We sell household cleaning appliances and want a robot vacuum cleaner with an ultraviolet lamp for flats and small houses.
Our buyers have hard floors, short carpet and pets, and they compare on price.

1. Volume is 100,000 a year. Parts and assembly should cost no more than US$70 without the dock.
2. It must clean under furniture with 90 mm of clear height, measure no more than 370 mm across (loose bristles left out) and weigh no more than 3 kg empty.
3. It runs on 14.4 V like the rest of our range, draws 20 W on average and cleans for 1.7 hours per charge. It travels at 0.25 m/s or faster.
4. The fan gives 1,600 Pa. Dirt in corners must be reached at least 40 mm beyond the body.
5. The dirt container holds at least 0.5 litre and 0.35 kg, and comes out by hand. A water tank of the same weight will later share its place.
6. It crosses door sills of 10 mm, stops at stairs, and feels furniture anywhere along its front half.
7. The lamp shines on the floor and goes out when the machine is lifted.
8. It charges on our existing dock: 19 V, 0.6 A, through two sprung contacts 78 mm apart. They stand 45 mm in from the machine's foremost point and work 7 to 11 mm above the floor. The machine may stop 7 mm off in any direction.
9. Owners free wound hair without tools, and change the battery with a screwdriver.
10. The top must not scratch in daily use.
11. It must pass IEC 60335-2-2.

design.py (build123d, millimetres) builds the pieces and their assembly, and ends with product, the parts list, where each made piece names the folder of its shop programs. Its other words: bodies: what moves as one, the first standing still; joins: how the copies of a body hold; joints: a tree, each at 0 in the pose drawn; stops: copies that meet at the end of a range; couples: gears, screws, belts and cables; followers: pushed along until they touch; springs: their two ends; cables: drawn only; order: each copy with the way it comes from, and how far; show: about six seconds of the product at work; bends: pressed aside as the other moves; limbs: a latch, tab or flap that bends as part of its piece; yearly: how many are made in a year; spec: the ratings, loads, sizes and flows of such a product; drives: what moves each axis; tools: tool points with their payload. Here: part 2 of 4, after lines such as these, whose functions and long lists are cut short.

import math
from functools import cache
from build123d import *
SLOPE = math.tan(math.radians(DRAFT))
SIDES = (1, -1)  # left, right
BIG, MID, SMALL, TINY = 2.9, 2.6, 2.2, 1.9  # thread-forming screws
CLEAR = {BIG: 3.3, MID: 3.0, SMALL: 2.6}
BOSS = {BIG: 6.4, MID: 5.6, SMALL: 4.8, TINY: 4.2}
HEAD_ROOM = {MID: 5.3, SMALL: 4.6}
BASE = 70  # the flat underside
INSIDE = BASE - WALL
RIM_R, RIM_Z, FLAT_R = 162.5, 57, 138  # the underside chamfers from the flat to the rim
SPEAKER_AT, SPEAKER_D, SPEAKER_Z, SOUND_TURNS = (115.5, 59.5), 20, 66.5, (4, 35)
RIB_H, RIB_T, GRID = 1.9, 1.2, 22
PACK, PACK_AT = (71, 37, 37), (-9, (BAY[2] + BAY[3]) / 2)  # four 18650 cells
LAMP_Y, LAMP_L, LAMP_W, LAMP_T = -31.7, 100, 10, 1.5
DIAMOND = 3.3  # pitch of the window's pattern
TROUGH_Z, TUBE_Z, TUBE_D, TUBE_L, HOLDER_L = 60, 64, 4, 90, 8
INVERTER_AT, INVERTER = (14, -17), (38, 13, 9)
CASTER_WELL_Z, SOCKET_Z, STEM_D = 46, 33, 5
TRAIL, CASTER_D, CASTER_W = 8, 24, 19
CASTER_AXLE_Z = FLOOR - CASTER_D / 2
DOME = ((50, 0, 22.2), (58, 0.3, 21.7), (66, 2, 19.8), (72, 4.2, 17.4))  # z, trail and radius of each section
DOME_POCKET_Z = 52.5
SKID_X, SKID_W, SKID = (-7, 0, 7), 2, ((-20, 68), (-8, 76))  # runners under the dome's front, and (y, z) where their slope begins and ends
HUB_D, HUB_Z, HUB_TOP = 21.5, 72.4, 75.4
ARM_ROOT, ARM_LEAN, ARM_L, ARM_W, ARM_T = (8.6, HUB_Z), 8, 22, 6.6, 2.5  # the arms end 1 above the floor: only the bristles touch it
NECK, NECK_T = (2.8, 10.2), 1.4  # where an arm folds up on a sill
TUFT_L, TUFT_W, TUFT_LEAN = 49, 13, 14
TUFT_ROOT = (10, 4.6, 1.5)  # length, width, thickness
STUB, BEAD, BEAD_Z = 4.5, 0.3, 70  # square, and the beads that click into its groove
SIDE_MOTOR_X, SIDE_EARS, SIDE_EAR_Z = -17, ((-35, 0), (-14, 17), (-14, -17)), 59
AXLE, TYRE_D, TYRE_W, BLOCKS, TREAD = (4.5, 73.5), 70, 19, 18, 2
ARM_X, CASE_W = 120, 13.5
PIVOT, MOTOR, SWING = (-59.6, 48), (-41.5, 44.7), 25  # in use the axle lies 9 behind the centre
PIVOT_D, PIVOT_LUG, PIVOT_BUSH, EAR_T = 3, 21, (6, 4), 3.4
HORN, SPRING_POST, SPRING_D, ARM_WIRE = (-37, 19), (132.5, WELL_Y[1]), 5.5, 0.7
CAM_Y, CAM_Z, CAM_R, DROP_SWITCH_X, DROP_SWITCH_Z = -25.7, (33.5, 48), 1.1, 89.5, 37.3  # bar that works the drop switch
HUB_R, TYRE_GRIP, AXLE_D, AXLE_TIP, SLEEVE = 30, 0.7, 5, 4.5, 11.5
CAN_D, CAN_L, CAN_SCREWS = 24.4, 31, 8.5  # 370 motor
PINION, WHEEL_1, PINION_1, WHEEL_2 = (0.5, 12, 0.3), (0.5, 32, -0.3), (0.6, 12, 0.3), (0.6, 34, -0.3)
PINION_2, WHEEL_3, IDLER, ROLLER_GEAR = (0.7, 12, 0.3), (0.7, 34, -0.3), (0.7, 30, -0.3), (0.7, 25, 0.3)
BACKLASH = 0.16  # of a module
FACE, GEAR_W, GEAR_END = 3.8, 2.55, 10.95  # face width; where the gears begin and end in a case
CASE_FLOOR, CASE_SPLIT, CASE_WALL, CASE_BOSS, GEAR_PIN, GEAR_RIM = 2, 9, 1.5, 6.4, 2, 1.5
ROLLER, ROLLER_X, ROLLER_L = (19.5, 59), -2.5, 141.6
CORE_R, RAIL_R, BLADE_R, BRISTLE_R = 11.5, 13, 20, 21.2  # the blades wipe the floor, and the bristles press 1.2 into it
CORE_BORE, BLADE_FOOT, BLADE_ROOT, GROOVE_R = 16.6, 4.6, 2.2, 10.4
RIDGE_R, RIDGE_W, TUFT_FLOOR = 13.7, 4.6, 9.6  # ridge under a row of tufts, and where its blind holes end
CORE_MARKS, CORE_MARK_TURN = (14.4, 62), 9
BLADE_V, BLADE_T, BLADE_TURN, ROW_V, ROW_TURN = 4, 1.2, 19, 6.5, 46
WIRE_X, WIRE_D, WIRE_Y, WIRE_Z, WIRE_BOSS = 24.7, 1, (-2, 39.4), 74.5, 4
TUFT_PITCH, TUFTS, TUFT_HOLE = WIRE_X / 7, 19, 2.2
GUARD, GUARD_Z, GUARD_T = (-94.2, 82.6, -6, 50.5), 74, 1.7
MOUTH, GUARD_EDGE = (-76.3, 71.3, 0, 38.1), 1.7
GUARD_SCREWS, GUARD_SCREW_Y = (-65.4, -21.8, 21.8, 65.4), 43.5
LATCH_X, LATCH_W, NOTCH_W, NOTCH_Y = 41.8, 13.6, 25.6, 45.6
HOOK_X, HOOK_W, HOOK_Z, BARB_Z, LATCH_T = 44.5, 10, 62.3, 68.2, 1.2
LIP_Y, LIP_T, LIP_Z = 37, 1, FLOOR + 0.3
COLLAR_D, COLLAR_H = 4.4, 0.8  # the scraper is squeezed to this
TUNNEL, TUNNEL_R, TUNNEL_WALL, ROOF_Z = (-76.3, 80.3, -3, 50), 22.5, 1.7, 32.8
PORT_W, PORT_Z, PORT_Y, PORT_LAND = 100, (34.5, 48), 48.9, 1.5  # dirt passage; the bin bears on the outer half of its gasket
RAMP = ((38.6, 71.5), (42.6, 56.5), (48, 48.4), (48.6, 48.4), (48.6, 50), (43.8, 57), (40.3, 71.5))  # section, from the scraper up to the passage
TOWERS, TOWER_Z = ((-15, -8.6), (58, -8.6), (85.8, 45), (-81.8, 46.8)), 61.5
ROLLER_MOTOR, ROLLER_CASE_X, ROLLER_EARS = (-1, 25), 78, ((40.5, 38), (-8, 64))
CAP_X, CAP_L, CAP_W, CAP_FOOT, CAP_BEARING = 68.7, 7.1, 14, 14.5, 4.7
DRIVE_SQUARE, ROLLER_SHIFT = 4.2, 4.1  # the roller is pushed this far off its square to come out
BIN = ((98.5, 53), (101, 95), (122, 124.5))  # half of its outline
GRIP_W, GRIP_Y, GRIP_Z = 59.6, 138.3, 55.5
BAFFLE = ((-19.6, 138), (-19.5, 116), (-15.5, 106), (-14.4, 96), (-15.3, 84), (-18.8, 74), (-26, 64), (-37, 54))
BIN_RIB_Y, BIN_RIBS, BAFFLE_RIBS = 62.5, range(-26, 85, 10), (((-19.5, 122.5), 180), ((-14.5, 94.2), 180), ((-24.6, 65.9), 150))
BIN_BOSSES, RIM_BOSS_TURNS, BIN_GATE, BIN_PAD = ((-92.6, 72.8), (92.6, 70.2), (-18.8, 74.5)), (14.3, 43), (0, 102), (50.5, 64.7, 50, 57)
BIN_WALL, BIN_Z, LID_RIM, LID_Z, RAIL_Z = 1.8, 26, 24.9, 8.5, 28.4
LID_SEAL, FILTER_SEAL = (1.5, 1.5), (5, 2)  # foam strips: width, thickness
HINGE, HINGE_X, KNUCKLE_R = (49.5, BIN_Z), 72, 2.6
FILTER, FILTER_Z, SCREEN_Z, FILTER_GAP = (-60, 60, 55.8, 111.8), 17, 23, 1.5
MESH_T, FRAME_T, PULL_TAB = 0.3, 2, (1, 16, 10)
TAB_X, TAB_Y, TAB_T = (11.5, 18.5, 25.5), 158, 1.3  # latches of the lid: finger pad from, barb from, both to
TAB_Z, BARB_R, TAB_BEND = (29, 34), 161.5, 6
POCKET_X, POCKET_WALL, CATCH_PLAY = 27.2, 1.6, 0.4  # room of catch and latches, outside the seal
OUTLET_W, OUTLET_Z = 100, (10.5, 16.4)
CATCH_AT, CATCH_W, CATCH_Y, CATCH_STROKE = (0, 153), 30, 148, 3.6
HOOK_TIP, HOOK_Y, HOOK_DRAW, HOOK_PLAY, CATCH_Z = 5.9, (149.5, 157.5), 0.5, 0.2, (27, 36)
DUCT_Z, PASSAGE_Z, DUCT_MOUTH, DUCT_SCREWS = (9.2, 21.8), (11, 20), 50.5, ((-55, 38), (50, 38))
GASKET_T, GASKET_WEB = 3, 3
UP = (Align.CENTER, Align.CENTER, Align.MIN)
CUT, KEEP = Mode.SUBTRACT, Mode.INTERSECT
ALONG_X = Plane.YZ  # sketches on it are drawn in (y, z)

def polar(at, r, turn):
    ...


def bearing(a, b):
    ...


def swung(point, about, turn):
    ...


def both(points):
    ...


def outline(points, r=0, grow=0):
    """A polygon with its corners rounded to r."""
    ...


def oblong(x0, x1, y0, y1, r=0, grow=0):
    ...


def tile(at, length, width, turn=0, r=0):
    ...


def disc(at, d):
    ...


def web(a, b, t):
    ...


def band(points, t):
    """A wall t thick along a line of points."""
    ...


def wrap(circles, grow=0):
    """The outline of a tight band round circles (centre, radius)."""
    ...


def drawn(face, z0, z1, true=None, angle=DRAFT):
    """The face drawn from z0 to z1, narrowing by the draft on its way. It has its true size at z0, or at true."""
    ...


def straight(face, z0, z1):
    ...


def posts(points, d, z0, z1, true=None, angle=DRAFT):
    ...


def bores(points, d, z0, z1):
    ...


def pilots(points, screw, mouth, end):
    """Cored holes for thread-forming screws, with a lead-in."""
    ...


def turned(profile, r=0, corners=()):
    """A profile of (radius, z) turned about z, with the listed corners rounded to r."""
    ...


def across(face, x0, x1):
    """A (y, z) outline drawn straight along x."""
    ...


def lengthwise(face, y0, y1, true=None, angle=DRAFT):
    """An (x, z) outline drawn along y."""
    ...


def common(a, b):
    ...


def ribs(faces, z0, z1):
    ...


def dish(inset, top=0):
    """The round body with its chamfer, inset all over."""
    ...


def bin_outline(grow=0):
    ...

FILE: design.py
@cache
def make_lamp_window():
    columns = int((LAMP_L - 2) / DIAMOND)
    with BuildPart() as window:
        with BuildSketch():
            RectangleRounded(LAMP_L, LAMP_W, 0.7)
        extrude(amount=-LAMP_T)
        with BuildSketch():
            with GridLocations(DIAMOND, DIAMOND, columns, 3), Locations(Rot(0, 0, 45)):
                Rectangle(DIAMOND * 0.55, DIAMOND * 0.55)
            with GridLocations(DIAMOND, DIAMOND, columns - 1, 2), Locations(Rot(0, 0, 45)):
                Rectangle(DIAMOND * 0.55, DIAMOND * 0.55)
        extrude(amount=-0.25, mode=CUT)
    return window.part


@cache
def make_lamp():
    with BuildPart() as lamp:
        Cylinder(TUBE_D / 2, TUBE_L, rotation=(0, 90, 0))
        fillet(lamp.edges().filter_by(GeomType.CIRCLE), 1)
    return lamp.part


@cache
def make_lamp_holder():
    """Silicone block that takes one end of the tube."""
    with BuildPart() as holder:
        Box(2 * (TUBE_Z - TROUGH_Z), LAMP_W - 2.1, HOLDER_L, align=UP)
        Cylinder(TUBE_D / 2 - 0.1, HOLDER_L, align=UP, mode=CUT)
    return holder.part


@cache
def make_inverter():
    length, width, height = INVERTER
    with BuildPart() as inverter:
        Box(length, width, 2, align=UP)
        with Locations((8, 0, 2)):
            Box(16, width - 2, height - 2, align=UP)  # transformer
        with Locations((-8, 0, 2)):
            Cylinder(3.5, height - 3, align=UP)  # choke
    return inverter.part


@cache
def make_battery():
    length, width, height = PACK
    with BuildPart() as pack:
        with BuildSketch(Plane.YZ):
            RectangleRounded(width, height, 9)
        extrude(amount=length / 2, both=True)
        chamfer(pack.faces().filter_by(Axis.X).edges(), 1)
    return pack.part


@cache
def make_speaker():
    r = SPEAKER_D / 2
    with BuildPart() as speaker:
        add(turned([(0, 0), (r, 0), (r, 3.4), (r - 1.5, 3.4), (r - 2, 2.6), (3.5, 1.8), (0, 2.6)]))
    return speaker.part


# ---------------------------------------------------------------- gears and gear cases

def tip_radius(gear):
    module, teeth, shift = gear
    return module * (teeth / 2 + 1 + shift)


def case_radius(gear):
    return tip_radius(gear) + 0.7 + CASE_WALL


def centres(a, b):
    return a[0] * (a[1] + b[1]) / 2


def knee(a, reach_a, b, reach_b):
    """The place that is reach_a from a and reach_b from b, on the side away from the floor."""
    span = math.dist(a, b)
    return polar(a, reach_a, bearing(a, b) - math.degrees(math.acos((reach_a ** 2 + span ** 2 - reach_b ** 2) / (2 * reach_a * span))))


@cache
def teeth(gear):
    """Involute outline at 20 degrees, with a tooth on +x."""
    module, count, shift = gear
    pressure, pitch = math.radians(20), module * count / 2
    base, tip, root = pitch * math.cos(pressure), tip_radius(gear), pitch - module * (1.25 - shift)
    involute = lambda a: math.tan(a) - a
    half = lambda r: math.degrees((math.pi / 2 + 2 * shift * math.tan(pressure) - BACKLASH / 2) / count + involute(pressure) - involute(math.acos(min(base / r, 1))))
    low = max(base, root)
    radii, edges = (low, (low + tip) / 2, tip), []
    for k in range(count):
        turn = 360 * k / count
        rise, fall = ([polar((0, 0), r, turn + way * half(r)) for r in radii] for way in (-1, 1))
        gap = [polar((0, 0), root, turn + half(low)), polar((0, 0), root, turn + 360 / count - half(low))]
        edges += [Edge.make_three_point_arc(*rise), Edge.make_line(rise[-1], fall[-1]), Edge.make_three_point_arc(*fall[::-1]), Edge.make_line(*gap)]
        if low > root:
            edges += [Edge.make_line(fall[0], gap[0]), Edge.make_line(gap[1], polar((0, 0), low, turn + 360 / count - half(low)))]
    return Face(Wire(edges))


def phases(places, meshes, first=0):
    """How far each gear of a train is turned, so that its teeth stand in the gaps of the one before."""
    turns = [first]
    for a, b, (driver, driven) in zip(places, places[1:], meshes):
        line = bearing(a, b)
        turns.append(line + 180 - 180 / driven[1] - (turns[-1] - line) * driver[1] / driven[1])
    return turns


WHEEL_MESHES = ((PINION, WHEEL_1), (PINION_1, WHEEL_2), (PINION_2, WHEEL_3), (PINION_2, WHEEL_3))
FIRST = polar(MOTOR, centres(PINION, WHEEL_1), bearing(MOTOR, AXLE) - 22)
SECOND = polar(FIRST, centres(PINION_1, WHEEL_2), bearing(MOTOR, AXLE) - 18)
WHEEL_TRAIN = (MOTOR, FIRST, SECOND, knee(SECOND, centres(PINION_2, WHEEL_3), AXLE, centres(PINION_2, WHEEL_3)), AXLE)
WHEEL_CASE = ((MOTOR, CAN_D / 2 + 0.2 + CASE_WALL), *zip(WHEEL_TRAIN[1:], map(case_radius, (WHEEL_1, WHEEL_2, WHEEL_3, WHEEL_3))))
WHEEL_CASE_SCREWS = ((-25.2, 72.8), (-15, 79.4), (-28.8, 32.6), (13.3, 59.2))
WHEEL_MOTOR_SCREWS = [polar(MOTOR, CAN_SCREWS, bearing(MOTOR, FIRST) + turn) for turn in (90, -90)]

ROLLER_MESHES = ((PINION_2, WHEEL_3), (PINION_2, IDLER), (IDLER, ROLLER_GEAR))
STEP_GEAR = polar(ROLLER_MOTOR, centres(PINION_2, WHEEL_3), 22)
ROLLER_TRAIN = (ROLLER_MOTOR, STEP_GEAR, knee(STEP_GEAR, centres(PINION_2, IDLER), ROLLER, centres(IDLER, ROLLER_GEAR)), ROLLER)
ROLLER_CASE = ((ROLLER_MOTOR, 12.4), *zip(ROLLER_TRAIN[1:], map(case_radius, (WHEEL_3, IDLER, ROLLER_GEAR))))
ROLLER_CASE_SCREWS = ((-3.4, 47.6), (8.5, 13.6), (35.2, 53.6))
ROLLER_MOTOR_SCREWS = [polar(ROLLER_MOTOR, 8, bearing(ROLLER_MOTOR, STEP_GEAR) + turn) for turn in (90, -90)]
LID_SCREW_W, SEAT_DRAFT = CASE_W - 2.1, 0.52


def relief(gear, bore):
    """The ring that is cored out of a wheel between hub and rim."""
    hub, rim = bore / 2 + GEAR_RIM + 0.1, tip_radius(gear) - 2.25 * gear[0] - GEAR_RIM
    return turned([(hub, 0), (rim, 0), (rim - 0.1, FACE / 2), (hub + 0.1, FACE / 2)])


@cache
def make_pinion(gear, shaft):
    with BuildPart() as pinion:
        extrude(teeth(gear), FACE + 0.4, dir=(0, 0, 1))
        Cylinder(shaft / 2 - 0.03, FACE + 0.4, align=UP, mode=CUT)
    return pinion.part


@cache
def make_cluster(wheel, pinion):
    with BuildPart() as cluster:
        extrude(teeth(wheel), FACE, dir=(0, 0, 1))
        extrude(Pos(0, 0, FACE) * teeth(pinion), GEAR_END - GEAR_W - FACE, dir=(0, 0, 1))
        add(relief(wheel, GEAR_PIN), mode=CUT)
        Cylinder(GEAR_PIN / 2 + 0.08, GEAR_END, align=UP, mode=CUT)
    return cluster.part


def outer_gear(gear, hub, bore, length):
    """A wheel in the outer layer of a case, with a hub that reaches back to the floor."""
    with BuildPart() as wheel:
        extrude(teeth(gear), FACE + 0.2, dir=(0, 0, 1))
        add(posts([(0, 0)], hub, FACE + 0.2, length))
        add(relief(gear, bore), mode=CUT)
        add(turned([(0, 0), (bore / 2, 0), (bore / 2, length - 2), (bore / 2 + 0.15, length), (0, length)]), mode=CUT)
    return wheel.part


@cache
def make_axle_gear():
    return outer_gear(WHEEL_3, 6.8, AXLE_D - 0.12, GEAR_END - CASE_FLOOR - 0.15)


@cache
def make_idler():
    return outer_gear(IDLER, 4.2, GEAR_PIN + 0.16, GEAR_END - GEAR_W)


@cache
def make_roller_gear():
    """Its hollow shaft runs in a bronze bush and ends in the square that drives the roller."""
    journal = GEAR_END + ROLLER_CASE_X + ROLLER_X - ROLLER_L / 2 - 0.4
    with BuildPart() as gear:
        extrude(teeth(ROLLER_GEAR), FACE + 0.2, dir=(0, 0, 1))
        add(posts([(0, 0)], 7.4, FACE + 0.2, GEAR_END - CASE_FLOOR - 0.15))
        Cylinder(2.96, journal, align=UP)
        add(drawn(tile((0, 0), DRIVE_SQUARE, DRIVE_SQUARE, r=0.4), journal, journal + 4.4))
        add([*posts([(0, 0)], GEAR_PIN + 0.2, -1, journal + 2.6, true=6), relief(ROLLER_GEAR, GEAR_PIN + 0.4)], mode=CUT)
    return gear.part


def case_half(circles, screws, pins):
    """Floor and wall of a gear case, with screw bosses and seats for the gear pins."""
    with BuildPart() as half:
        add([drawn(wrap(circles), 0, CASE_SPLIT, true=CASE_SPLIT / 2), *posts(screws, CASE_BOSS, 0, CASE_SPLIT, true=CASE_SPLIT)])
        add(drawn(wrap(circles, -CASE_WALL), CASE_SPLIT + 1, CASE_FLOOR, true=CASE_SPLIT), mode=CUT)
        add(bores(pins, 4.4, 1, GEAR_W - 0.15))
        add([*bores(pins, GEAR_PIN - 0.025, 0.75, GEAR_W), *pilots(screws, SMALL, CASE_SPLIT, 2.6)], mode=CUT)
    return half.part


def case_lid(circles, screws, pins):
    with BuildPart() as lid:
        add([drawn(wrap(circles), CASE_SPLIT, CASE_W), *posts(screws, CASE_BOSS, CASE_SPLIT, CASE_W)])
        add(straight(wrap(circles, -CASE_WALL), CASE_SPLIT - 1, CASE_W - CASE_FLOOR), mode=CUT)
        add(bores(pins, 4.4, GEAR_END + 0.15, CASE_W - 1))
        add([*bores(pins, GEAR_PIN + 0.08, GEAR_END, CASE_W - 0.7), *posts(screws, CLEAR[SMALL], CASE_W, 0, true=CASE_SPLIT),
             *posts(screws, HEAD_ROOM[SMALL] - 0.2, CASE_W + 1, LID_SCREW_W, true=LID_SCREW_W)], mode=CUT)
    return lid.part


@cache
def make_wheel_arm(side):
    """Gear case, motor sleeve, axle sleeve and pivot lug in one."""
    sleeve, (bush, seat) = WHEEL_CASE[0][1], PIVOT_BUSH
    cam = wrap([((CAM_Y, z), CAM_R) for z in CAM_Z])
    with BuildPart() as arm:
        add(case_half(WHEEL_CASE, WHEEL_CASE_SCREWS, WHEEL_TRAIN[1:4]))
        add([*posts([MOTOR], 2 * sleeve - 0.1, 0, -18), *posts([AXLE], 13, 0, -SLEEVE), *posts([PIVOT], bush + 3.6, 0, -PIVOT_LUG)])
        add([drawn(web(MOTOR, end, width), 0, -17.5) for end, width in ((PIVOT, 5.4), ((CAM_Y, MOTOR[1]), 7))])
        add(drawn(cam, 0, DROP_SWITCH_X + 3 - ARM_X, true=DROP_SWITCH_X + 5 - ARM_X))  # holds the drop switch's lever in while the wheel hangs
        add([
            *posts([MOTOR], CAN_D + 0.2, -19, 0, true=0), *bores([MOTOR], 6.6, -1, 3), *bores(WHEEL_MOTOR_SCREWS, 3.3, -1, 3),
            *posts([AXLE], 8.99, -SLEEVE, 5 - SLEEVE, angle=SEAT_DRAFT), *posts([AXLE], 7.4, -SLEEVE, 0), *posts([AXLE], 8.99, CASE_FLOOR + 1, CASE_FLOOR - 5, CASE_FLOOR, SEAT_DRAFT),
            *posts([PIVOT], bush - 0.01, 0, -seat, angle=SEAT_DRAFT), *posts([PIVOT], bush - 0.01, -PIVOT_LUG, seat - PIVOT_LUG, angle=SEAT_DRAFT), *posts([PIVOT], bush - 1.2, -PIVOT_LUG, 0),
        ], mode=CUT)
        if side < 0:
            mirror(about=Plane.XY, mode=Mode.REPLACE)
    return arm.part


def horn_outline():
    return wrap([(HORN, 3.5), ((MOTOR[0] + 1, MOTOR[1] - 6), 7)])


@cache
def make_arm_lid(side):
    """Lid of the gear case, with the horn that the spring pulls on."""
    with BuildPart() as lid:
        add(case_lid(WHEEL_CASE, WHEEL_CASE_SCREWS, WHEEL_TRAIN[1:4]))
        add(straight(horn_outline(), CASE_W - CASE_FLOOR, CASE_W))
        add(bores([HORN], 2.4, 0, CASE_W + 1), mode=CUT)
        if side < 0:
            mirror(about=Plane.XY, mode=Mode.REPLACE)
    return lid.part


@cache
def make_roller_case():
    with BuildPart() as case:
        add(case_half(ROLLER_CASE, ROLLER_CASE_SCREWS, ROLLER_TRAIN[1:3]))
        add([straight(wrap([(ear, 3.6), (hub, 7)]), 0, CASE_FLOOR) for ear, hub in zip(ROLLER_EARS, (ROLLER_TRAIN[2], (12, 52)))])
        add(posts([ROLLER], 13, 0, -4))
        add([*bores([ROLLER_MOTOR], 10.15, -1, 3), *bores(ROLLER_MOTOR_SCREWS, 2.8, -1, 3), *posts([ROLLER], 10, -5, 3, -4, SEAT_DRAFT), *bores(ROLLER_EARS, CLEAR[SMALL], -1, 3),
             *bores(ROLLER_TRAIN[1:3], GEAR_PIN - 0.025, 0.75, GEAR_W)], mode=CUT)
        mirror(about=Plane.XY, mode=Mode.REPLACE)
    return case.part


@cache
def make_roller_lid():
    with BuildPart() as lid:
        add(case_lid(ROLLER_CASE, ROLLER_CASE_SCREWS, ROLLER_TRAIN[1:3]))
        add([*bores([ROLLER], 4.4, GEAR_END + 0.15, CASE_W - 1), *posts([ROLLER], GEAR_PIN, CASE_W - 1, GEAR_END - 4.5, true=GEAR_END)])  # the roller gear's outer journal
        mirror(about=Plane.XY, mode=Mode.REPLACE)
    return lid.part


# ---------------------------------------------------------------- wheels and caster

@cache
def make_wheel_hub():
    """z runs outward from the tyre's inner face."""
    end, boss = TYRE_W, TYRE_W + 1 - SLEEVE - 0.2
    with BuildPart() as hub:
        add(turned([(0, -1.3), (HUB_R - 6, -1.2), (HUB_R + 1, -1), (HUB_R + 1, 0), (HUB_R + 0.1, 0), (HUB_R - 0.1, end), (HUB_R - 1.6, end), (HUB_R - 1.8, 0.7), (4.6, 0.7), (4.5, boss), (0, boss)]))
        add(ribs([web(polar((0, 0), 4, turn), polar((0, 0), HUB_R - 1, turn), 1.3) for turn in range(0, 360, 60)], 0, boss - 1))
        add(bores([(0, 0)], AXLE_TIP - 0.065, 1, boss + 1), mode=CUT)
    return hub.part


@cache
def make_tyre():
    """Two rows of blocks, staggered by half a pitch; it is stretched over the hub."""
    r, mid, pitch = TYRE_D / 2, TYRE_W / 2, 360 / BLOCKS
    block = Face(Wire([Edge.make_three_point_arc(*(polar((0, 0), r, f * pitch * 0.27) for f in (-1, 0, 1))),
                       *Wire.make_polygon([polar((0, 0), r, pitch * 0.27), polar((0, 0), r - TREAD - 1, pitch * 0.33), polar((0, 0), r - TREAD - 1, -pitch * 0.33), polar((0, 0), r, -pitch * 0.27)], close=False).edges()]))
    with BuildPart() as tyre:
        add(turned([(HUB_R - TYRE_GRIP + 0.1, 0), (r - TREAD - 0.6, 0), (r - TREAD - 0.12, 0.8), (r - TREAD, mid), (r - TREAD - 0.12, TYRE_W - 0.8), (r - TREAD - 0.6, TYRE_W), (HUB_R - TYRE_GRIP - 0.1, TYRE_W)]))
        with PolarLocations(0, BLOCKS):
            add([drawn(block, mid, 0.4), Rot(0, 0, pitch / 2) * drawn(block, mid, TYRE_W - 0.4)])
    return tyre.part


def axle_profile():
    shoulder, end = TYRE_W - SLEEVE - 0.7, TYRE_W - 0.5 + GEAR_END
    r, tip = AXLE_D / 2 - 0.02, AXLE_TIP / 2
    return [(0, 0), (tip - 0.3, 0), (tip, 0.3), (tip, shoulder), (r, shoulder + 0.5), (r, end - 0.3), (r - 0.3, end), (0, end)]


@cache
def make_axle():
    """Knurled where hub and gear are pressed on."""
    with BuildPart() as axle:
        add(turned(axle_profile()))
    return axle.part


def dome(inset):
    """The caster's carrier as a solid."""
    rows = [(z - inset * (z > 70) - inset * (z < 51), y, r - inset) for z, y, r in DOME]
    return Solid.make_loft([Wire.make_circle(r, Plane((0, y, z))) for z, y, r in rows])


def dome_pocket(inset):
    w, r = CASTER_W / 2 + 0.5, CASTER_D / 2 + 0.7
    half = [(4, TRAIL - r), (w, TRAIL - r + 2.7), (w, TRAIL + r - 2.9), (4, TRAIL + r)]
    return [drawn(outline(half + [(-x, y) for x, y in half[::-1]], grow=inset), 80, DOME_POCKET_Z - inset, true=CASTER_AXLE_Z),
            drawn(tile((0, TRAIL), 24.6 + 2 * inset, 1.5 + 2 * inset), 80, CASTER_AXLE_Z - inset - 0.4, true=CASTER_AXLE_Z + 1)]


def dome_skid():
    """Sloped runners that lift the caster's roller on to a sill."""
    (y0, z0), (y1, z1) = SKID
    section = across(outline([(y0, 50), (y0, z0), (y1, z1), (0, z1), (0, 50)]), -20, 20)
    runners = ribs([oblong(x - SKID_W / 2, x + SKID_W / 2, -30, -2) for x in SKID_X], 54, z1 + 1)
    return [solid for runner in runners for solid in common(runner, section)]


@cache
def make_caster_dome():
    with BuildPart() as carrier:
        add(dome(0))
        add(dome_skid())
        add(dome(1.7), mode=CUT)
        add([solid for pocket in dome_pocket(1.6) for solid in common(pocket, dome(0.8))])
        add(posts([(0, 0)], STEM_D + 4.4, DOME_POCKET_Z - 1, CASTER_WELL_Z + 0.15))
        add([*dome_pocket(0), across(disc((TRAIL, CASTER_AXLE_Z), 1.98), -12.2, 12.2), *bores([(0, 0)], STEM_D - 0.08, 40, 60)], mode=CUT)
    return carrier.part


@cache
def make_caster_roller():
    r, w = CASTER_D / 2, CASTER_W / 2
    with BuildPart() as roller:
        with BuildSketch(Plane.XZ):
            with BuildLine():
                ThreePointArc((r - 2.7, -w), (r, 0), (r - 2.7, w))
                half = [(r - 2.7, w), (r - 3.6, w), (r - 3.7, 1), (2.7, 1), (2.5, w + 0.2), (1.2, w + 0.2)]
                Polyline(*half, (1.08, 0), *((x, -z) for x, z in half[::-1]))
            make_face()
        revolve(axis=Axis.Z)
    return roller.part


STEM_GROOVE = (SOCKET_Z - 0.85, SOCKET_Z - 0.1)  # for a DIN 6799 clip 4


def stem_profile(grooved=True):
    r, (low, high), head = STEM_D / 2, STEM_GROOVE, DOME_POCKET_Z
    groove = [(r, low), (2, low), (2, high), (r, high)] if grooved else []
    return [(0, low - 2), (r - 0.4, low - 2), (r, low - 1.6), *groove, (r, head), (3.8, head), (3.8, head + 1.3), (3.5, head + 1.6), (0, head + 1.6)]


@cache
def make_caster_stem():
    with BuildPart() as stem:
        add(turned(stem_profile()))
    return stem.part


# ---------------------------------------------------------------- side brushes

ARM_PLACE = Pos(ARM_ROOT[0], 0, ARM_ROOT[1]) * Rot(0, -ARM_LEAN, 0)


def arm_side(x0, x1, z0, z1):
    """Side view of a stretch of a leaning arm, from x0 to x1 along it."""
    start, end = (polar(ARM_ROOT, x, ARM_LEAN) for x in (x0, x1))
    return outline([(x, z + rise / math.cos(math.radians(ARM_LEAN))) for (x, z), rise in ((start, z0), (end, z0), (end, z1), (start, z1))])


def bead(side, grow=0):
    """Section (y, z) of a bead or its groove, with a ramp of 27 degrees each way."""
    tip = STUB / 2 - BEAD - grow
    return outline([(side * y, BEAD_Z + z) for y, z in ((tip, -0.2), (tip, 0.2), (tip + 0.6, 1.4), (tip + 0.6, -1.4))])


def finger_tab():
    return Rot(0, 0, 60) * outline([(HUB_D / 2 - 3, -4.4), (16, -1.9), (16, 1.9), (HUB_D / 2 - 3, 4.4)], 1)


@cache
def make_brush_hub():
    """Its socket slides on to the stub, and a bead in two of its faces clicks into the groove."""
    r, (root, wide, thick), socket = HUB_D / 2, TUFT_ROOT, STUB + 0.1
    arm = lengthwise(arm_side(0, ARM_L, 0, ARM_T), -ARM_W / 2, ARM_W / 2, angle=0)
    with BuildPart() as hub:
        add(turned([(0, HUB_Z), (r, HUB_Z), (r - 0.1, HUB_TOP), (0, HUB_TOP)], 1.3, [2]))
        with PolarLocations(0, 3):
            add(arm.chamfer(0.9, None, arm.edges().filter_by(lambda e: e.length > ARM_L - 1).group_by(Axis.Z)[-1]))
        add(straight(finger_tab(), HUB_TOP - 2.4, HUB_TOP - 0.4))
        add(straight(disc((0, 0), HUB_D - 3.4), HUB_Z - 1, HUB_TOP - 1.5), mode=CUT)
        add(posts([(0, 0)], 9.4, HUB_TOP - 1, HUB_Z - 4.5))
        add([drawn(tile((0, 0), socket, socket), HUB_Z - 5, HUB_TOP - 1.5, true=BEAD_Z), *bores([(0, 0)], 4.6, HUB_TOP - 0.2, HUB_TOP + 1)], mode=CUT)
        add([across(bead(s), -1.5, 1.5) for s in SIDES])
        with PolarLocations(0, 3):
            add(lengthwise(arm_side(ARM_L - root - 0.7, ARM_L + 1, -1, thick + 0.03), -wide / 2 - 0.03, wide / 2 + 0.03, angle=0), mode=CUT)
            add(lengthwise(arm_side(*NECK, -1, ARM_T - NECK_T), -ARM_W, ARM_W, angle=0), mode=CUT)
    return hub.part


@cache
def make_tuft():
    """A bundle of nylon filaments that fans out from its root, drawn as 28 strands"""
    root, wide, thick = TUFT_ROOT
    neck = 14
    spread = wide + (TUFT_W - wide) * neck / TUFT_L
    with BuildPart() as tuft:
        add(straight(oblong(ARM_L - root, ARM_L + 0.8, -wide / 2, wide / 2), 0, thick))
        for layer, count in enumerate((9, 10, 9)):
            comb = [(0, -wide / 2 + 0.1)]
            for k in range(count):
                y, tip = (k + 0.5) / count - 0.5, TUFT_L - (k * 7 + layer * 3) % 4 * 0.4
                comb += [(tip, y * TUFT_W - 0.28), (tip, y * TUFT_W + 0.28), (neck, ((k + 1) / count - 0.5) * spread)]
            with Locations(Pos(ARM_L + 0.3, 0, 0.05 + 0.46 * layer) * Rot(0, 1.2 - 0.6 * layer - TUFT_LEAN, 0)):
                add(straight(outline(comb[:-1] + [(0, wide / 2 - 0.1)]), 0, 0.4))
    return tuft.part


@cache
def make_side_drive():
    """Flat can motor on a 40 to 1 spur gearbox, sold as a wired unit."""
    motor = (SIDE_MOTOR_X, 0)
    with BuildPart() as drive:
        add(straight(wrap([((0, 0), 10.5), (motor, 13)]), SIDE_EAR_Z - 2, 66))
        add([straight(wrap([(ear, 3.3), (motor, 5)]), SIDE_EAR_Z - 2, SIDE_EAR_Z) for ear in SIDE_EARS])
        add([*bores([motor], CAN_D, 45.5, SIDE_EAR_Z - 1), *bores([motor], CAN_D - 1, 44, 46), *bores([motor], 6, 43, 45), *bores([(0, 0)], 12, 65, 66.8)])
        add([*bores(SIDE_EARS, CLEAR[MID], 50, 60), *bores([(0, 0)], 6.6, 60, 70)], mode=CUT)
    return drive.part


@cache
def make_side_stub():
    with BuildPart() as stub:
        add(bores([(0, 0)], 6.5, 60.05, HUB_Z - 4.6))
        add(drawn(tile((0, 0), STUB, STUB), HUB_Z - 4.7, HUB_TOP - 1.8, true=BEAD_Z))
        chamfer(stub.edges().group_by(Axis.Z)[-1], 0.8, 0.45)
        add([across(bead(s, 0.03), -STUB, STUB) for s in SIDES], mode=CUT)
    return stub.part


# ---------------------------------------------------------------- roller

def vee(width, end=2):
    """The V that a blade follows, seen along the roller's own x: (y, z)."""
    return band([(-BLADE_V, end), (BLADE_V, ROLLER_L / 2), (-BLADE_V, ROLLER_L - end)], width)


def tube(r0, r1, z0, z1):
    return turned([(r0, z0), (r1, z0), (r1, z1), (r0, z1)])


def tuft_places():
    """Number, offset to the side and place along the roller of each tuft of a row."""
    return [(k, ROW_V * (1 - 2 * abs(k / TUFTS) ** 1.7), ROLLER_L / 2 + k * TUFT_PITCH) for k in range(-TUFTS, TUFTS + 1)]


def octagon(grow=0):
    return outline([polar((0, 0), (CORE_BORE / 2 + 0.1) / math.cos(math.pi / 8), 22.5 + turn) for turn in range(0, 360, 45)], grow=grow)


def core_bore():
    """The flats at its mouth key the plug."""
    return drawn(disc((0, 0), CORE_BORE), -20, ROLLER_L - 2, true=1.5, angle=SEAT_DRAFT) + drawn(octagon(), -20, 5.2, true=5.2) - posts([(0, 0)], 6.6, ROLLER_L, ROLLER_L - 10)[0]


def chord(radius, y):
    return math.sqrt(radius ** 2 - y ** 2)


def tuft_floor(y):
    """Where a tuft's hole ends."""
    return chord(TUFT_FLOOR, max(abs(y) - TUFT_HOLE / 2, 0))


def ridge():
    """It follows a row of tufts."""
    places = tuft_places()
    stations = [(places[0][1], 1.6), *((y, z) for k, y, z in places if abs(k) in (0, 5, 10, 15, TUFTS)), (places[0][1], ROLLER_L - 1)]
    sections = []
    for y, z in stations:
        front, back = ((chord(RIDGE_R, edge), edge) for edge in (y - RIDGE_W / 2, y + RIDGE_W / 2))
        reach = swung(back, (0, 0), ROW_TURN)[0] + 1
        sections.append(Wire.make_polygon([(*p, z) for p in ((1, -3), (3, front[1]), front, back, polar(back, reach, 179 - ROW_TURN))]))
    return Solid.make_loft(sections, ruled=True)


@cache
def make_roller_core(drilled=True):
    """A tube with two rows of blind tuft holes along its own x, and a groove for each blade."""
    with BuildPart() as core:
        add(turned([(0, 1.5), (CORE_R, 1.5), (CORE_R, ROLLER_L - 1.9), (RAIL_R, ROLLER_L - 1.4), (RAIL_R, ROLLER_L), (0, ROLLER_L)]))
        with PolarLocations(0, 2):
            add(ridge())
        with PolarLocations(0, 2, -ROW_TURN):
            add(common(across(vee(BLADE_FOOT, 2.2), 5, 20), tube(CORE_R - 1, RAIL_R - 0.4, 0, ROLLER_L)))
            add(common(across(vee(BLADE_ROOT + 0.06, 3.3), 5, 20), tube(GROOVE_R, 20, 0, ROLLER_L)), mode=CUT)
        with PolarLocations(0, 2, CORE_MARK_TURN):
            add([across(disc((0, ROLLER_L / 2 + s * z), 2), CORE_R - 0.2, CORE_R + 0.1) for z in CORE_MARKS for s in SIDES], mode=CUT)
        if drilled:
            with PolarLocations(0, 2):
                add([across(disc((y, z), TUFT_HOLE), tuft_floor(y), RIDGE_R + 1) for _, y, z in tuft_places()], mode=CUT)
        add([core_bore(), *bores([(0, 0)], 2.96, ROLLER_L - 8, ROLLER_L + 1)], mode=CUT)
    return core.part


@cache
def make_roller_plug():
    """Closes the driven end of the core, and takes the square."""
    with BuildPart() as plug:
        add([*bores([(0, 0)], 2 * RAIL_R, 0, 1.5), drawn(octagon(-0.05), 1, 5)])
        add(drawn(octagon(-1.45), 6, 1.5), mode=CUT)
        add(posts([(0, 0)], 9.2, 1, 6.5))
        add(drawn(tile((0, 0), DRIVE_SQUARE + 0.15, DRIVE_SQUARE + 0.15), -1, 5, true=0), mode=CUT)
    return plug.part


@cache
def make_blade():
    with BuildPart() as blade:
        add(common(across(vee(BLADE_T, 3.6), 5, 25), tube(CORE_R, BLADE_R, 0, ROLLER_L)))
        add(common(across(vee(BLADE_ROOT, 3.4), 5, 20), tube(GROOVE_R + 0.03, RAIL_R - 0.4, 0, ROLLER_L)))
        add([tube(RAIL_R + 1.4, 25, ROLLER_L / 2 + x - 1.5, ROLLER_L / 2 + x + 1.5) for x in (-WIRE_X, WIRE_X)], mode=CUT)  # clears the guard wires
    return blade.part


@cache
def make_bristle_row():
    """Tufts trimmed round, and cut short at the guard wires; each is drawn solid"""
    tufts, stub, full = [], TUFT_HOLE / 2 + 0.06, TUFT_PITCH / 2 + 0.2
    for k, y, z in tuft_places():
        foot, neck = tuft_floor(y) + 0.03, chord(RIDGE_R, max(abs(y) - full, 0))
        top = neck + 0.3 if abs(k) == 7 else chord(BRISTLE_R, abs(y) + full)
        tufts += [across(disc((y, z), 2 * stub), foot, neck + 0.2), across(disc((y, z), 2 * full), neck, top)]
    with BuildPart() as row:
        add(tufts)
    return row.part


@cache
def make_roller_cap():
    """Plain bearing of the roller's free end, kept on it by the pin's head."""
    half = CAP_W / 2
    with BuildPart() as cap:
        add(drawn(oblong(-half, half, -CAP_FOOT, half, 1.5), CAP_L, 0))
        add(drawn(oblong(-half, half, -CAP_FOOT, half, 2.2, -1.6), CAP_L + 1, 1.6), mode=CUT)
        add(posts([(0, 0)], 6.6, 1, CAP_BEARING))
        add(bores([(0, 0)], 3.12, -1, CAP_L + 1), mode=CUT)
    return cap.part


@cache
def make_roller_pin():
    with BuildPart() as pin:
        add(turned([(0, -12), (1.2, -12), (1.5, -11.6), (1.5, 0), (2.6, 0), (2.6, 0.5), (1.4, 1.6), (0, 1.8)]))
    return pin.part


PORT_SEAT_Z = PORT_Z[1] + GASKET_WEB + 0.5  # the rear wall steps in here, to seat the gasket

def tunnel(grow, open_by=0):
    """The room that the roller turns in: round at the front, with a roof that rises to the dirt port."""
    y, z = ROLLER
    r, rise = TUNNEL_R + grow, 263
    crown, step = polar(ROLLER, r, rise), (PORT_Y + grow, PORT_SEAT_Z + TUNNEL_WALL - grow)
    rear, back = TUNNEL[3] + 8, step[0] - (step[1] - ROOF_Z + grow) * SLOPE
    roof = (back, crown[1] + (back - crown[0]) * math.tan(math.radians(rise - 270)))
    section = Face(Wire([Edge.make_three_point_arc((y - r, z), polar(ROLLER, r, 225), crown), *Wire.make_polygon([crown, roof, step, (rear, step[1]), (rear, 80), (y - r, 80), (y - r, z)], close=False).edges()]))
    return common(across(section, -100, 100), drawn(oblong(*TUNNEL, grow=grow), INSIDE + open_by, 20, true=INSIDE))


def port_outline(grow=0):
    return oblong(ROLLER_X - PORT_W / 2, ROLLER_X + PORT_W / 2, *PORT_Z, 2, grow)


def housing_windows():
    """Dirt port and the windows that the guard's barbs catch in."""
    barbs = [oblong(x - 2.4, x + 2.4, BARB_Z - 5.4, BARB_Z + 0.1) for latch in (-LATCH_X, LATCH_X) for s in SIDES for x in [ROLLER_X + latch + s * (LATCH_W / 2 + 2.6)]]
    return [lengthwise(face, 80, PORT_Y - 1, true=TUNNEL[3]) for face in (port_outline(), *barbs)]


def hook_windows():
    return [lengthwise(tile((ROLLER_X + x, HOOK_Z - 1.3), HOOK_W + 0.2, 2.8), -40, TUNNEL[2] + 1, true=TUNNEL[2]) for x in (-HOOK_X, HOOK_X)]


def towers(points, screw, rim, seat):
    """Hoods that sit over screw bosses: what is added, and what is cored out."""
    way = 1 if seat > rim else -1
    return posts(points, BOSS[screw] + 4, rim, seat + way * 1.8), [*posts(points, BOSS[screw] + 0.8, rim - way, seat, true=rim), *bores(points, CLEAR[screw], seat - way, seat + way * 3)]


def ear_pilots():
    return [Pos(-ROLLER_CASE_X, 0, 0) * ALONG_X.location * hole for hole in pilots(ROLLER_EARS, SMALL, 0, 7.2)]


@cache
def make_roller_housing():
    left, right = TUNNEL[0] - TUNNEL_WALL, TUNNEL[1]
    hoods, hollows = towers(TOWERS, MID, INSIDE, TOWER_Z)
    (back_y, back_z), (front_y, front_z) = ROLLER_EARS
    with BuildPart() as housing:
        add([*tunnel(TUNNEL_WALL), *hoods, *posts(DUCT_SCREWS, BOSS[MID], ROOF_Z + 1.5, DUCT_Z[1], true=DUCT_Z[1])])
        # Flat seats for the gear case
        add([drawn(oblong(left, left + 8.2, front_y - 2.2, front_y + 2.2), INSIDE, front_z - 2.4), drawn(oblong(left + 0.1, left + 1.8, front_y, TUNNEL[2] - 0.5), INSIDE, front_z - 2)])
        add(across(disc((back_y, back_z), BOSS[SMALL]), left, left + 1))
        add(tunnel(0, 1), mode=CUT)
        add(drawn(oblong(left + 1, left + 8.2, back_y - 2.2, back_y + 2.2), ROOF_Z, back_z + 2.4))
        add(straight(oblong(TUNNEL[0] + 0.2, right - 0.2, TUNNEL[3], TUNNEL[3] + TUNNEL_WALL), INSIDE, BASE - 0.1))  # the rear wall goes on to meet the guard
        # Cradle of the roller's cap; it reaches in furthest under the foot, where the roller's end passes over it
        y, z, half, end = *ROLLER, CAP_W / 2 + 0.1, ROLLER_X + ROLLER_L / 2 + ROLLER_SHIFT
        cradle = [drawn(oblong(x, right + 2, y + s * half, y + s * (half + 1.6)), 30, top, true=z - CAP_FOOT) for s in SIDES for x, top in ((end + 0.1, z + 6), (end - 1.5, z - 12.4))]
        cradle += [drawn(oblong(end - 1.4, right + 2, y + s * 2.4, y + s * 4), 30, z - CAP_FOOT - 0.02, true=z - CAP_FOOT) for s in SIDES]
        add([solid for rib in cradle for solid in common(rib, tunnel(TUNNEL_WALL / 2)[0])])
        add([*hollows, *housing_windows(), *hook_windows(), *pilots(DUCT_SCREWS, MID, DUCT_Z[1], ROOF_Z - 1), across(disc(ROLLER, 13.3), left - 1, left + 3)], mode=CUT)
        add(ear_pilots(), mode=CUT)
    return housing.part


def guard_form(inset):
    x0, x1, y0, y1 = GUARD
    top, edge = GUARD_Z - inset, GUARD_EDGE - 0.6 * inset
    side_view = outline([(x0 - 1, 60), (x1 + 1, 60), (x1 + 1, top - 1), (MOUTH[1] + 0.8, top), (MOUTH[0] - 0.8, top), (x0 - 1, top - 1)])
    end_view = outline([(y0 + inset - 5, 60), (y1 + 5, 60), (y1 + 5, top + 5), (y0 + inset + edge + 5, top + 5), (y0 + inset - 5, top - edge - 5)])
    form = common(drawn(oblong(*GUARD, 2.2, -inset), BASE - inset, 80, true=BASE, angle=2), lengthwise(side_view, -20, 70, angle=0))[0]
    return common(form, across(end_view, -120, 120))


def guard_notches():
    return [drawn(oblong(ROLLER_X + x - NOTCH_W / 2, ROLLER_X + x + NOTCH_W / 2, NOTCH_Y, 60), 80, 58.4, true=BASE) for x in (-LATCH_X, LATCH_X)]


GUARD_SCREW_PLACES = [(ROLLER_X + x, GUARD_SCREW_Y) for x in GUARD_SCREWS]
WIRE_HOLES = [[(ROLLER_X + s * WIRE_X, y) for s in SIDES] for y in WIRE_Y]
GUARD_UNDER = GUARD_Z - GUARD_T


@cache
def make_guard():
    under, bottom = GUARD_UNDER + 0.5, 57
    leg = outline([(NOTCH_Y - LATCH_T + (BASE - z) * SLOPE + t, z) for t, z in ((0, under), (0, bottom), (LATCH_T, bottom), (LATCH_T, under))])
    with BuildPart() as guard:
        add(guard_form(0))
        add(guard_form(GUARD_T), mode=CUT)
        add([*guard_notches(), straight(oblong(*MOUTH), 60, 80)], mode=CUT)
        add([*posts(WIRE_HOLES[0], 1.9 + WIRE_D, under, BASE + 0.2), *(Pos(*p) * turned([(0, under), (r, under), (r, GUARD_Z + 0.2), (r - 0.9, GUARD_Z + 1), (0, GUARD_Z + 1)]) for p in WIRE_HOLES[0] for r in [WIRE_BOSS / 2 - 0.1])])
        add([straight(oblong(x - 0.56, x + 0.56, y, y + WIRE_BOSS), WIRE_Z - 1.2, 80) for x, y in WIRE_HOLES[0]], mode=CUT)
        # A stiff lip inside the housing's rear wall takes the knocks on the front edge, so the hooks stay in
        add(drawn(tile((ROLLER_X, TUNNEL[3] - 0.9), 2 * LATCH_X - NOTCH_W - 2, 1.6), under, BASE - 2.6, true=BASE))
        for x in (ROLLER_X - LATCH_X, ROLLER_X + LATCH_X):  # each latch folds back on itself, and has a barb at each side of its tab
            wide, face = LATCH_W / 2 + 4.6, TUNNEL[3] - 0.3
            add([
                *common(across(leg, x - 20, x + 20), drawn(oblong(x - wide, x + wide, 40, 60), under, bottom)),
                straight(oblong(x - wide + 0.2, x + wide - 0.2, NOTCH_Y - 0.6, face - 0.6), bottom, bottom + 1.4),
                drawn(oblong(x - wide, x + wide, face - 1.6, face), bottom, BARB_Z),
                *common(drawn(oblong(x - LATCH_W / 2, x + LATCH_W / 2, face - 1.6, face), bottom, 80), lengthwise(oblong(x - LATCH_W / 2, x + LATCH_W / 2, 50, GUARD_Z + 2.4, 2.4), 40, 60, angle=0)),
                *(across(outline([(face - 0.5, BARB_Z - 6.6), (face + 1.05, BARB_Z - 0.8), (face + 1.05, BARB_Z), (face - 0.5, BARB_Z)]), x + s * (LATCH_W / 2 + 0.7), x + s * (wide - 0.2)) for s in SIDES),
            ])
        for x in (ROLLER_X - HOOK_X, ROLLER_X + HOOK_X):  # hooks at the front
            face = TUNNEL[2] + 0.2
            add([
                straight(oblong(x - HOOK_W / 2, x + HOOK_W / 2, GUARD[2] + 1, face + 0.6), BASE, under),
                drawn(oblong(x - HOOK_W / 2, x + HOOK_W / 2, face - 0.1, face + 1.3), under, HOOK_Z - 2.8),
                across(outline([(face + 0.5, HOOK_Z - 2.8), (face + 0.1, HOOK_Z - 2.8), (face - 0.93, HOOK_Z - 0.6), (face - 0.93, HOOK_Z), (face + 0.5, HOOK_Z)]), x - HOOK_W / 2 + 0.3, x + HOOK_W / 2 - 0.3),
            ])
        # Holds the roller's cap down and in
        y, z = ROLLER
        add([drawn(oblong(CAP_X + CAP_L + 0.1, CAP_X + CAP_L + 1.8, y - 5.5, y + 5.5), under, z + 4), drawn(oblong(MOUTH[1] + 0.6, CAP_X + CAP_L + 1, y - 0.8, y + 0.8), under, z + CAP_W / 2 + 0.15)])
        add([*bores(GUARD_SCREW_PLACES, CLEAR[SMALL], 70, 80), *bores(GUARD_SCREW_PLACES, HEAD_ROOM[SMALL], GUARD_Z - 0.5, 80), *bores(sum(WIRE_HOLES, []), WIRE_D + 0.06, 69, 80)], mode=CUT)
    return guard.part


def lip_foot():
    return oblong(MOUTH[0] + 0.3, MOUTH[1] - 0.3, LIP_Y, NOTCH_Y - 1.6) + [tile(p, 7.8, 7.8, r=2.5) for p in GUARD_SCREW_PLACES]


@cache
def make_scraper():
    """Rubber lip behind the roller, slit at the wires."""
    with BuildPart() as lip:
        extrude(Pos(0, 0, GUARD_UNDER) * lip_foot(), 1, dir=(0, 0, -1))
        add(straight(oblong(MOUTH[0] + 0.3, MOUTH[1] - 0.3, LIP_Y, LIP_Y + LIP_T), GUARD_UNDER, LIP_Z))
        add([straight(tile((x, LIP_Y), WIRE_D + 0.6, 4), WIRE_Z - 1, 80) for x, _ in WIRE_HOLES[0]], mode=CUT)
        add([*bores(GUARD_SCREW_PLACES, COLLAR_D + 0.2, 70, 80), *bores(WIRE_HOLES[1], WIRE_D + 0.4, 70, 80)], mode=CUT)
    return lip.part


@cache
def make_scraper_clamp():
    """A ramp that leads the dirt from the scraper to the passage. Its collars seat on the guard, so the screws don't clamp through rubber.."""
    top, r = GUARD_UNDER - COLLAR_H, BOSS[SMALL] / 2
    behind = outline([(RAMP[0][0] + 0.5, top), *((y + 0.5, z + 0.2) for y, z in RAMP[1:3]), (60, RAMP[2][1]), (60, top)])
    with BuildPart() as clamp:
        add(across(outline(RAMP), -90, 90))
        add(drawn(oblong(TUNNEL[0] + 0.3, TUNNEL[1] - 0.3, 30, 60), top, 40), mode=KEEP)
        blocks = [drawn(wrap([((x, y), r), ((x, y - 5), r + 0.01)]), 45, top, true=top) for x, y in GUARD_SCREW_PLACES]
        add([*(solid for block in blocks for solid in common(block, across(behind, -90, 90))), *bores(GUARD_SCREW_PLACES, COLLAR_D, top - 1, GUARD_UNDER)])
        add(pilots(GUARD_SCREW_PLACES, SMALL, GUARD_UNDER, top - 9), mode=CUT)
    return clamp.part


WIRE_BEND, WIRE_FOOT = 1.2, GUARD_UNDER - 0.6


@cache
def make_guard_wire():
    y0, y1 = WIRE_Y
    with BuildPart() as wire:
        with BuildLine(Plane.YZ) as path:
            FilletPolyline((y0, WIRE_FOOT), (y0, WIRE_Z + 0.3), (y1, WIRE_Z + 0.3), (y1, WIRE_FOOT), radius=WIRE_BEND)
        with BuildSketch(Plane((0, y0, WIRE_FOOT))):
            Circle(WIRE_D / 2)
        sweep(path=path.line)
    return wire.part


# ---------------------------------------------------------------- bin

def bin_form(inset):
    rim = RIM_R - inset
    with BuildPart() as form:
        add(dish(inset, BIN_Z - inset))
        add(drawn(disc((0, 0), 2 * rim), 20, 80, true=BIN_Z), mode=KEEP)
        add(drawn(bin_outline(-inset), 20, 80, true=BASE), mode=KEEP)
        add(drawn(oblong(-GRIP_W / 2, GRIP_W / 2, GRIP_Y, 190, 5, inset), 80, GRIP_Z - inset, true=BASE, angle=3), mode=CUT)
    return form.part


def bin_front(z):
    return BIN[0][1] - (BASE - z) * SLOPE if z > BIN_Z else bin_front(BIN_Z + 1e-9) + (BIN_Z - z) * SLOPE


def knuckles(spans, rim, way):
    """Hinge eyes, each on a lug that runs from the front wall's rim the given way."""
    (y, z), spans = HINGE, [(s * (HINGE_X + a), s * (HINGE_X + b)) for s in SIDES for a, b in spans]
    far = z + way * (KNUCKLE_R - 0.2)
    return [solid for a, b in spans for solid in (
        across(disc(HINGE, 2 * KNUCKLE_R), a, b), straight(oblong(a, b, y, y + KNUCKLE_R + 0.05), z, far), straight(oblong(a, b, y, BIN[0][1] + 0.5), rim, far))]


def pocket_wall(root, rim):
    """Shuts the room of catch and latches off from the dirt."""
    x, y = POCKET_X + POCKET_WALL / 2, CATCH_Y - CATCH_PLAY - POCKET_WALL / 2
    return drawn(band([(-x, TAB_Y + 0.7), (-x, y), (x, y), (x, TAB_Y + 0.7)], POCKET_WALL), root, rim, true=rim)


def catch_window():
    """Its end stops the catch."""
    return drawn(oblong(-CATCH_W / 2 + 1.6, CATCH_W / 2 - 1.6, RIM_R - 4, RIM_R + 30), BIN_Z - 1, CATCH_Z[1] + CATCH_STROKE)


def latch_windows():
    return [lengthwise(oblong(s * (TAB_X[1] - 0.5), s * (TAB_X[2] + 0.5), TAB_Z[0] - 0.1, TAB_Z[1] + 0.5), RIM_R + 30, TAB_Y - 0.6, true=TAB_Y) for s in SIDES]


def bin_inlet():
    return lengthwise(port_outline(GASKET_WEB - PORT_LAND), 20, BIN[0][1] + 3, true=BIN[0][1])


@cache
def make_bin():
    floor, guide = BASE - BIN_WALL / 2, CATCH_W / 2 + CATCH_PLAY + RIB_T / 2
    (x0, y0), (x1, y1), _ = BIN
    with BuildPart() as box:
        add(bin_form(0))
        add(bin_form(BIN_WALL), mode=CUT)
        # Baffle and stiffening ribs on the floor
        add(drawn(band(BAFFLE, 1.5), floor, BASE - 14))
        low = [web((BIN_RIBS[0], BIN_RIB_Y), (BIN_RIBS[-1], BIN_RIB_Y), RIB_T), web((BIN_RIBS[-1] - 0.3, BIN_RIB_Y - 0.2), (x0 - 3.5, 70), RIB_T)]
        low += [web((x, y0 + 1), (x, BIN_RIB_Y), RIB_T) for x in BIN_RIBS]
        low += [web((s * (x0 - 4.5), y0 + 1), (s * (x1 - 4.5), y1 - 3), RIB_T) for s in SIDES]
        low += [web((s * (x0 - 3.4), y), (s * (x0 - 0.2), y), RIB_T) for s in SIDES for y in (68, 80)]
        low += [web(at, polar(at, 4, way), RIB_T) for at, way in BAFFLE_RIBS]
        add([straight(rib, BASE - BIN_WALL - 2.8, floor) for rib in low])
        rim_bosses = both([polar((0, 0), RIM_R - 3.8, 90 - turn) for turn in RIM_BOSS_TURNS])
        add([*posts(BIN_BOSSES, BOSS[TINY], floor, BASE - 8), *posts(rim_bosses, BOSS[TINY], RIM_Z + 0.6, RIM_Z - 6)])
        add([*posts(BIN_BOSSES, 2, BASE - 15, BASE - BIN_WALL, true=BASE - BIN_WALL), *posts(rim_bosses, 2, RIM_Z - 7, RIM_Z - 1)], mode=CUT)
        add([Pos(*BIN_GATE) * tube(2.1, 3.6, BASE - 0.3, BASE + 1), *(straight(oblong(s * BIN_PAD[0], s * BIN_PAD[1], *BIN_PAD[2:]), BASE - 0.3, BASE + 1) for s in SIDES)], mode=CUT)
        # Rails, hinge and the pocket of the catch
        add([straight(band([(s * (x0 + 1), y0 + 2), (s * (x1 + 1), y1 - 0.4), (s * 112.1, 109)], 3.2), BIN_Z, RAIL_Z) for s in SIDES])
        add(knuckles(((-10, -5.2), (5.2, 10)), BIN_Z, 1))
        add(pocket_wall(GRIP_Z - 1, BIN_Z))
        add([drawn(web((s * guide, CATCH_Y - 1), (s * guide, RIM_R - 2), RIB_T), GRIP_Z - 1, BIN_Z + 0.5, true=BIN_Z) for s in SIDES])
        add(posts([CATCH_AT], 10.4, GRIP_Z - 1, GRIP_Z + 2))
        add([bin_inlet(), catch_window(), *latch_windows(), *bores([CATCH_AT], 7.6, GRIP_Z, 60), *bores([CATCH_AT], BOSS[MID] + 0.1, 50, 60)], mode=CUT)
        add([across(disc(HINGE, 1.98), s * (HINGE_X - 11), s * (HINGE_X + 11)) for s in SIDES], mode=CUT)
    return box.part


def lid_form(inset):
    top = LID_Z + inset
    return common(drawn(disc((0, 0), 2 * (RIM_R - inset)), LID_RIM + inset, top, true=BIN_Z), drawn(bin_outline((BASE - BIN_Z) * SLOPE - inset), BIN_Z + 3, top - 1, true=BIN_Z))


def outlet_outline(grow=0):
    return oblong(ROLLER_X - OUTLET_W / 2, ROLLER_X + OUTLET_W / 2, *OUTLET_Z, 1.5, grow)


def lid_outlet():
    return lengthwise(outlet_outline(), 20, BIN[0][1] + 3, true=BIN[0][1])


def tab_face(z):
    """The outer face of a latch, which leans by the draft."""
    return TAB_Y - (TAB_Z[0] - z) * SLOPE


def latch_recess(side, x0, x1, z):
    """The wall is left off behind a latch, for the finger and for the steel under its barb."""
    side_view = outline([(tab_face(0), 0), (RIM_R + 20, 0), (RIM_R + 20, z), (tab_face(z), z)])
    return common(across(side_view, -40, 40), drawn(oblong(side * x0, side * x1, 150, 190), -1, 40, true=z))


def latch(side):
    (pad, barb, end), (catch, tip), root = TAB_X, TAB_Z, LID_Z + 1
    leg = lambda z: [(tab_face(z), z), (tab_face(z) - TAB_T, z), (tab_face(root) - TAB_T, root), (tab_face(root), root)]
    hook = outline([(tab_face(catch), catch), (BARB_R, catch), (BARB_R, catch + 0.5), *leg(tip)])
    narrow = common(across(hook, -40, 40), drawn(oblong(side * barb, side * end, 150, 170), root - 1, tip + 1, true=catch))[0]
    return [*common(narrow, drawn(disc((0, 0), 2 * BARB_R), root - 1, tip + 1, true=catch)),
            *common(across(outline(leg(LID_RIM)), -40, 40), drawn(oblong(side * pad, side * end, 150, 170), root - 1, tip + 1, true=catch))]


@cache
def make_bin_lid():
    """Holds the filters."""
    x0, x1, y0, y1 = FILTER
    roof, out, front = LID_Z + 1, FILTER_GAP + 0.75, BIN[0][1] + 0.8
    with BuildPart() as lid:
        add(lid_form(0))
        add(lid_form(BIN_WALL), mode=CUT)
        add(drawn(band([(x0 - out, front), (x0 - out, y1 + out), (x1 + out, y1 + out), (x1 + out, front)], 1.7), roof, LID_RIM))
        add(ribs([web((x, y0 + 8), (x, y1 + out), 1.3) for x in (-48, -16, 16, 48)], roof, FILTER_Z))
        add([pocket_wall(roof, LID_RIM), *knuckles(((-5, 5),), LID_RIM, -1)])
        for s in SIDES:
            add(latch_recess(s, TAB_X[0] - 1, TAB_X[2] + 1, LID_RIM + 1), mode=CUT)
            add(latch(s))
        add([lid_outlet(), straight(oblong(-6.5, 6.5, HOOK_Y[0] - HOOK_PLAY, HOOK_Y[1] + HOOK_PLAY), 0, LID_Z + BIN_WALL + 0.5)], mode=CUT)  # the window guides the hook
        add([across(disc(HINGE, 2.2), s * (HINGE_X - 11), s * (HINGE_X + 11)) for s in SIDES], mode=CUT)
    return lid.part


@cache
def make_lid_seal():
    """Runs round the lid's rim, and ahead of the catch.."""
    wide, thick = LID_SEAL
    rim = lambda inset: ((disc((0, 0), 2 * (RIM_R - inset)) & bin_outline((BASE - BIN_Z) * SLOPE - inset)).faces()[0] - oblong(-POCKET_X, POCKET_X, CATCH_Y - CATCH_PLAY, 190, grow=inset - 0.1)).faces()[0]
    with BuildPart() as seal:
        add(straight(rim(0.1), LID_RIM, LID_RIM + thick))
        add(straight(rim(0.1 + wide), LID_RIM - 1, BIN_Z + 1), mode=CUT)
    return seal.part


@cache
def make_filter_seal():
    """Foam tape that lines the filter's pocket: it seals the filter's edge, and grips filter and screen.."""
    with BuildPart() as seal:
        add(straight(oblong(*FILTER, grow=FILTER_GAP), LID_RIM - FILTER_SEAL[0], LID_RIM))
        add(straight(oblong(*FILTER, grow=FILTER_GAP - FILTER_SEAL[1]), FILTER_Z - 1, BIN_Z), mode=CUT)
    return seal.part


def pull_tabs(grow=0):
    x0, x1, y0, y1 = FILTER
    return [tile((x, (y0 + y1) / 2), PULL_TAB[0] + 2 * grow, PULL_TAB[1] + 2 * grow) for x in (x0 + PULL_TAB[0] / 2, x1 - PULL_TAB[0] / 2)]


@cache
def make_filter():
    """Pleated cassette with a tab at each end to pull it out by."""
    x0, x1, y0, y1 = FILTER
    count, top, bottom = 28, FILTER_Z + 0.5, SCREEN_Z - 0.7
    crests = [(x0 + 1.5 + (x1 - x0 - 3) * k / (2 * count), bottom - 0.5 if k % 2 else top) for k in range(2 * count + 1)]
    with BuildPart() as cassette:
        add(straight(oblong(x0, x1, y0, y1, 0.5), FILTER_Z, SCREEN_Z))
        add(straight(oblong(x0, x1, y0, y1, grow=-2), FILTER_Z - 1, SCREEN_Z + 1), mode=CUT)
        add(lengthwise(outline(crests + [(x, z + 1) for x, z in crests[::-1]]), y0 + 1, y1 - 1, angle=0))
        add([straight(tab, SCREEN_Z, SCREEN_Z + PULL_TAB[2]) for tab in pull_tabs()])
    return cassette.part


@cache
def make_screen_frame():
    """Three bays of mesh ahead of the filter, and two grips to pull them out by.."""
    x0, x1, y0, y1 = FILTER
    bay, middle, z = (x1 - x0 - 6) / 3, (y0 + y1) / 2, SCREEN_Z + MESH_T
    with BuildPart() as frame:
        with BuildSketch(Plane.XY.offset(z)):
            add(oblong(*FILTER, 0.5))
            with Locations((0, middle)), GridLocations(bay, 0, 3, 1):
                RectangleRounded(bay - 3, y1 - y0 - 9, 2, mode=CUT)
            add(pull_tabs(0.3), mode=CUT)
        extrude(amount=FRAME_T)
        add(ribs([tile((s * bay / 2, middle), RIB_T, 24) for s in SIDES], z + 1, z + FRAME_T + 7))
    return frame.part


@cache
def make_mesh():
    with BuildPart() as mesh:
        add(straight(oblong(*FILTER, 2.5, -1.5), SCREEN_Z, SCREEN_Z + MESH_T - 0.02))
    return mesh.part


FLAP = (PORT_W + 8, PORT_Z[1] - PORT_Z[0] + 10, 0.5)
FLAP_Z = PORT_Z[0] - 6.5


@cache
def make_flap():
    """Keeps the dirt in when the fan stops."""
    with BuildPart() as flap:
        add(straight(oblong(-FLAP[0] / 2, FLAP[0] / 2, 0, FLAP[1], 2), 0, FLAP[2]))
    return flap.part


@cache
def make_bin_catch():
    """Finger slide. Its hook rides over the cover's keeper on a ramp of 21 degrees, and its sloped back draws the bin in.."""
    (top, bottom), (y0, y1), half = CATCH_Z, HOOK_Y, CATCH_W / 2
    hook = outline([(y0 - 0.2, top + 1), (y0, LID_Z + 0.1), (y1 - HOOK_DRAW - 0.6, HOOK_TIP), (y1 - HOOK_DRAW, HOOK_TIP), (y1, LID_Z - 0.4), (y1 + 0.25, top + 1)])
    with BuildPart() as catch:
        add(drawn(oblong(-half, half, CATCH_Y, 159.4, 1), bottom, top))
        add(straight(oblong(-half + 2.2, half - 2.2, 158, 161.7, 1), bottom - 2.8, bottom))
        add(common(across(hook, -7, 7), drawn(oblong(-6, 6, 140, 170), top + 1, 0)))
        add(drawn(oblong(-4, 4, y0 - 2, CATCH_AT[1] + 2), 0, top, true=top), mode=CUT)
        add(drawn(oblong(-half, half, CATCH_Y, 159.4, grow=-1.3), bottom + 1, top + 2, true=top + 2), mode=CUT)
        add(posts([CATCH_AT], BOSS[MID] - 0.4, top + 1, GRIP_Z, true=GRIP_Z))
        add([*pilots([CATCH_AT], MID, GRIP_Z, GRIP_Z - 8.5), *posts([CATCH_AT], 3, top - 1, GRIP_Z - 10, true=top)], mode=CUT)
    return catch.part
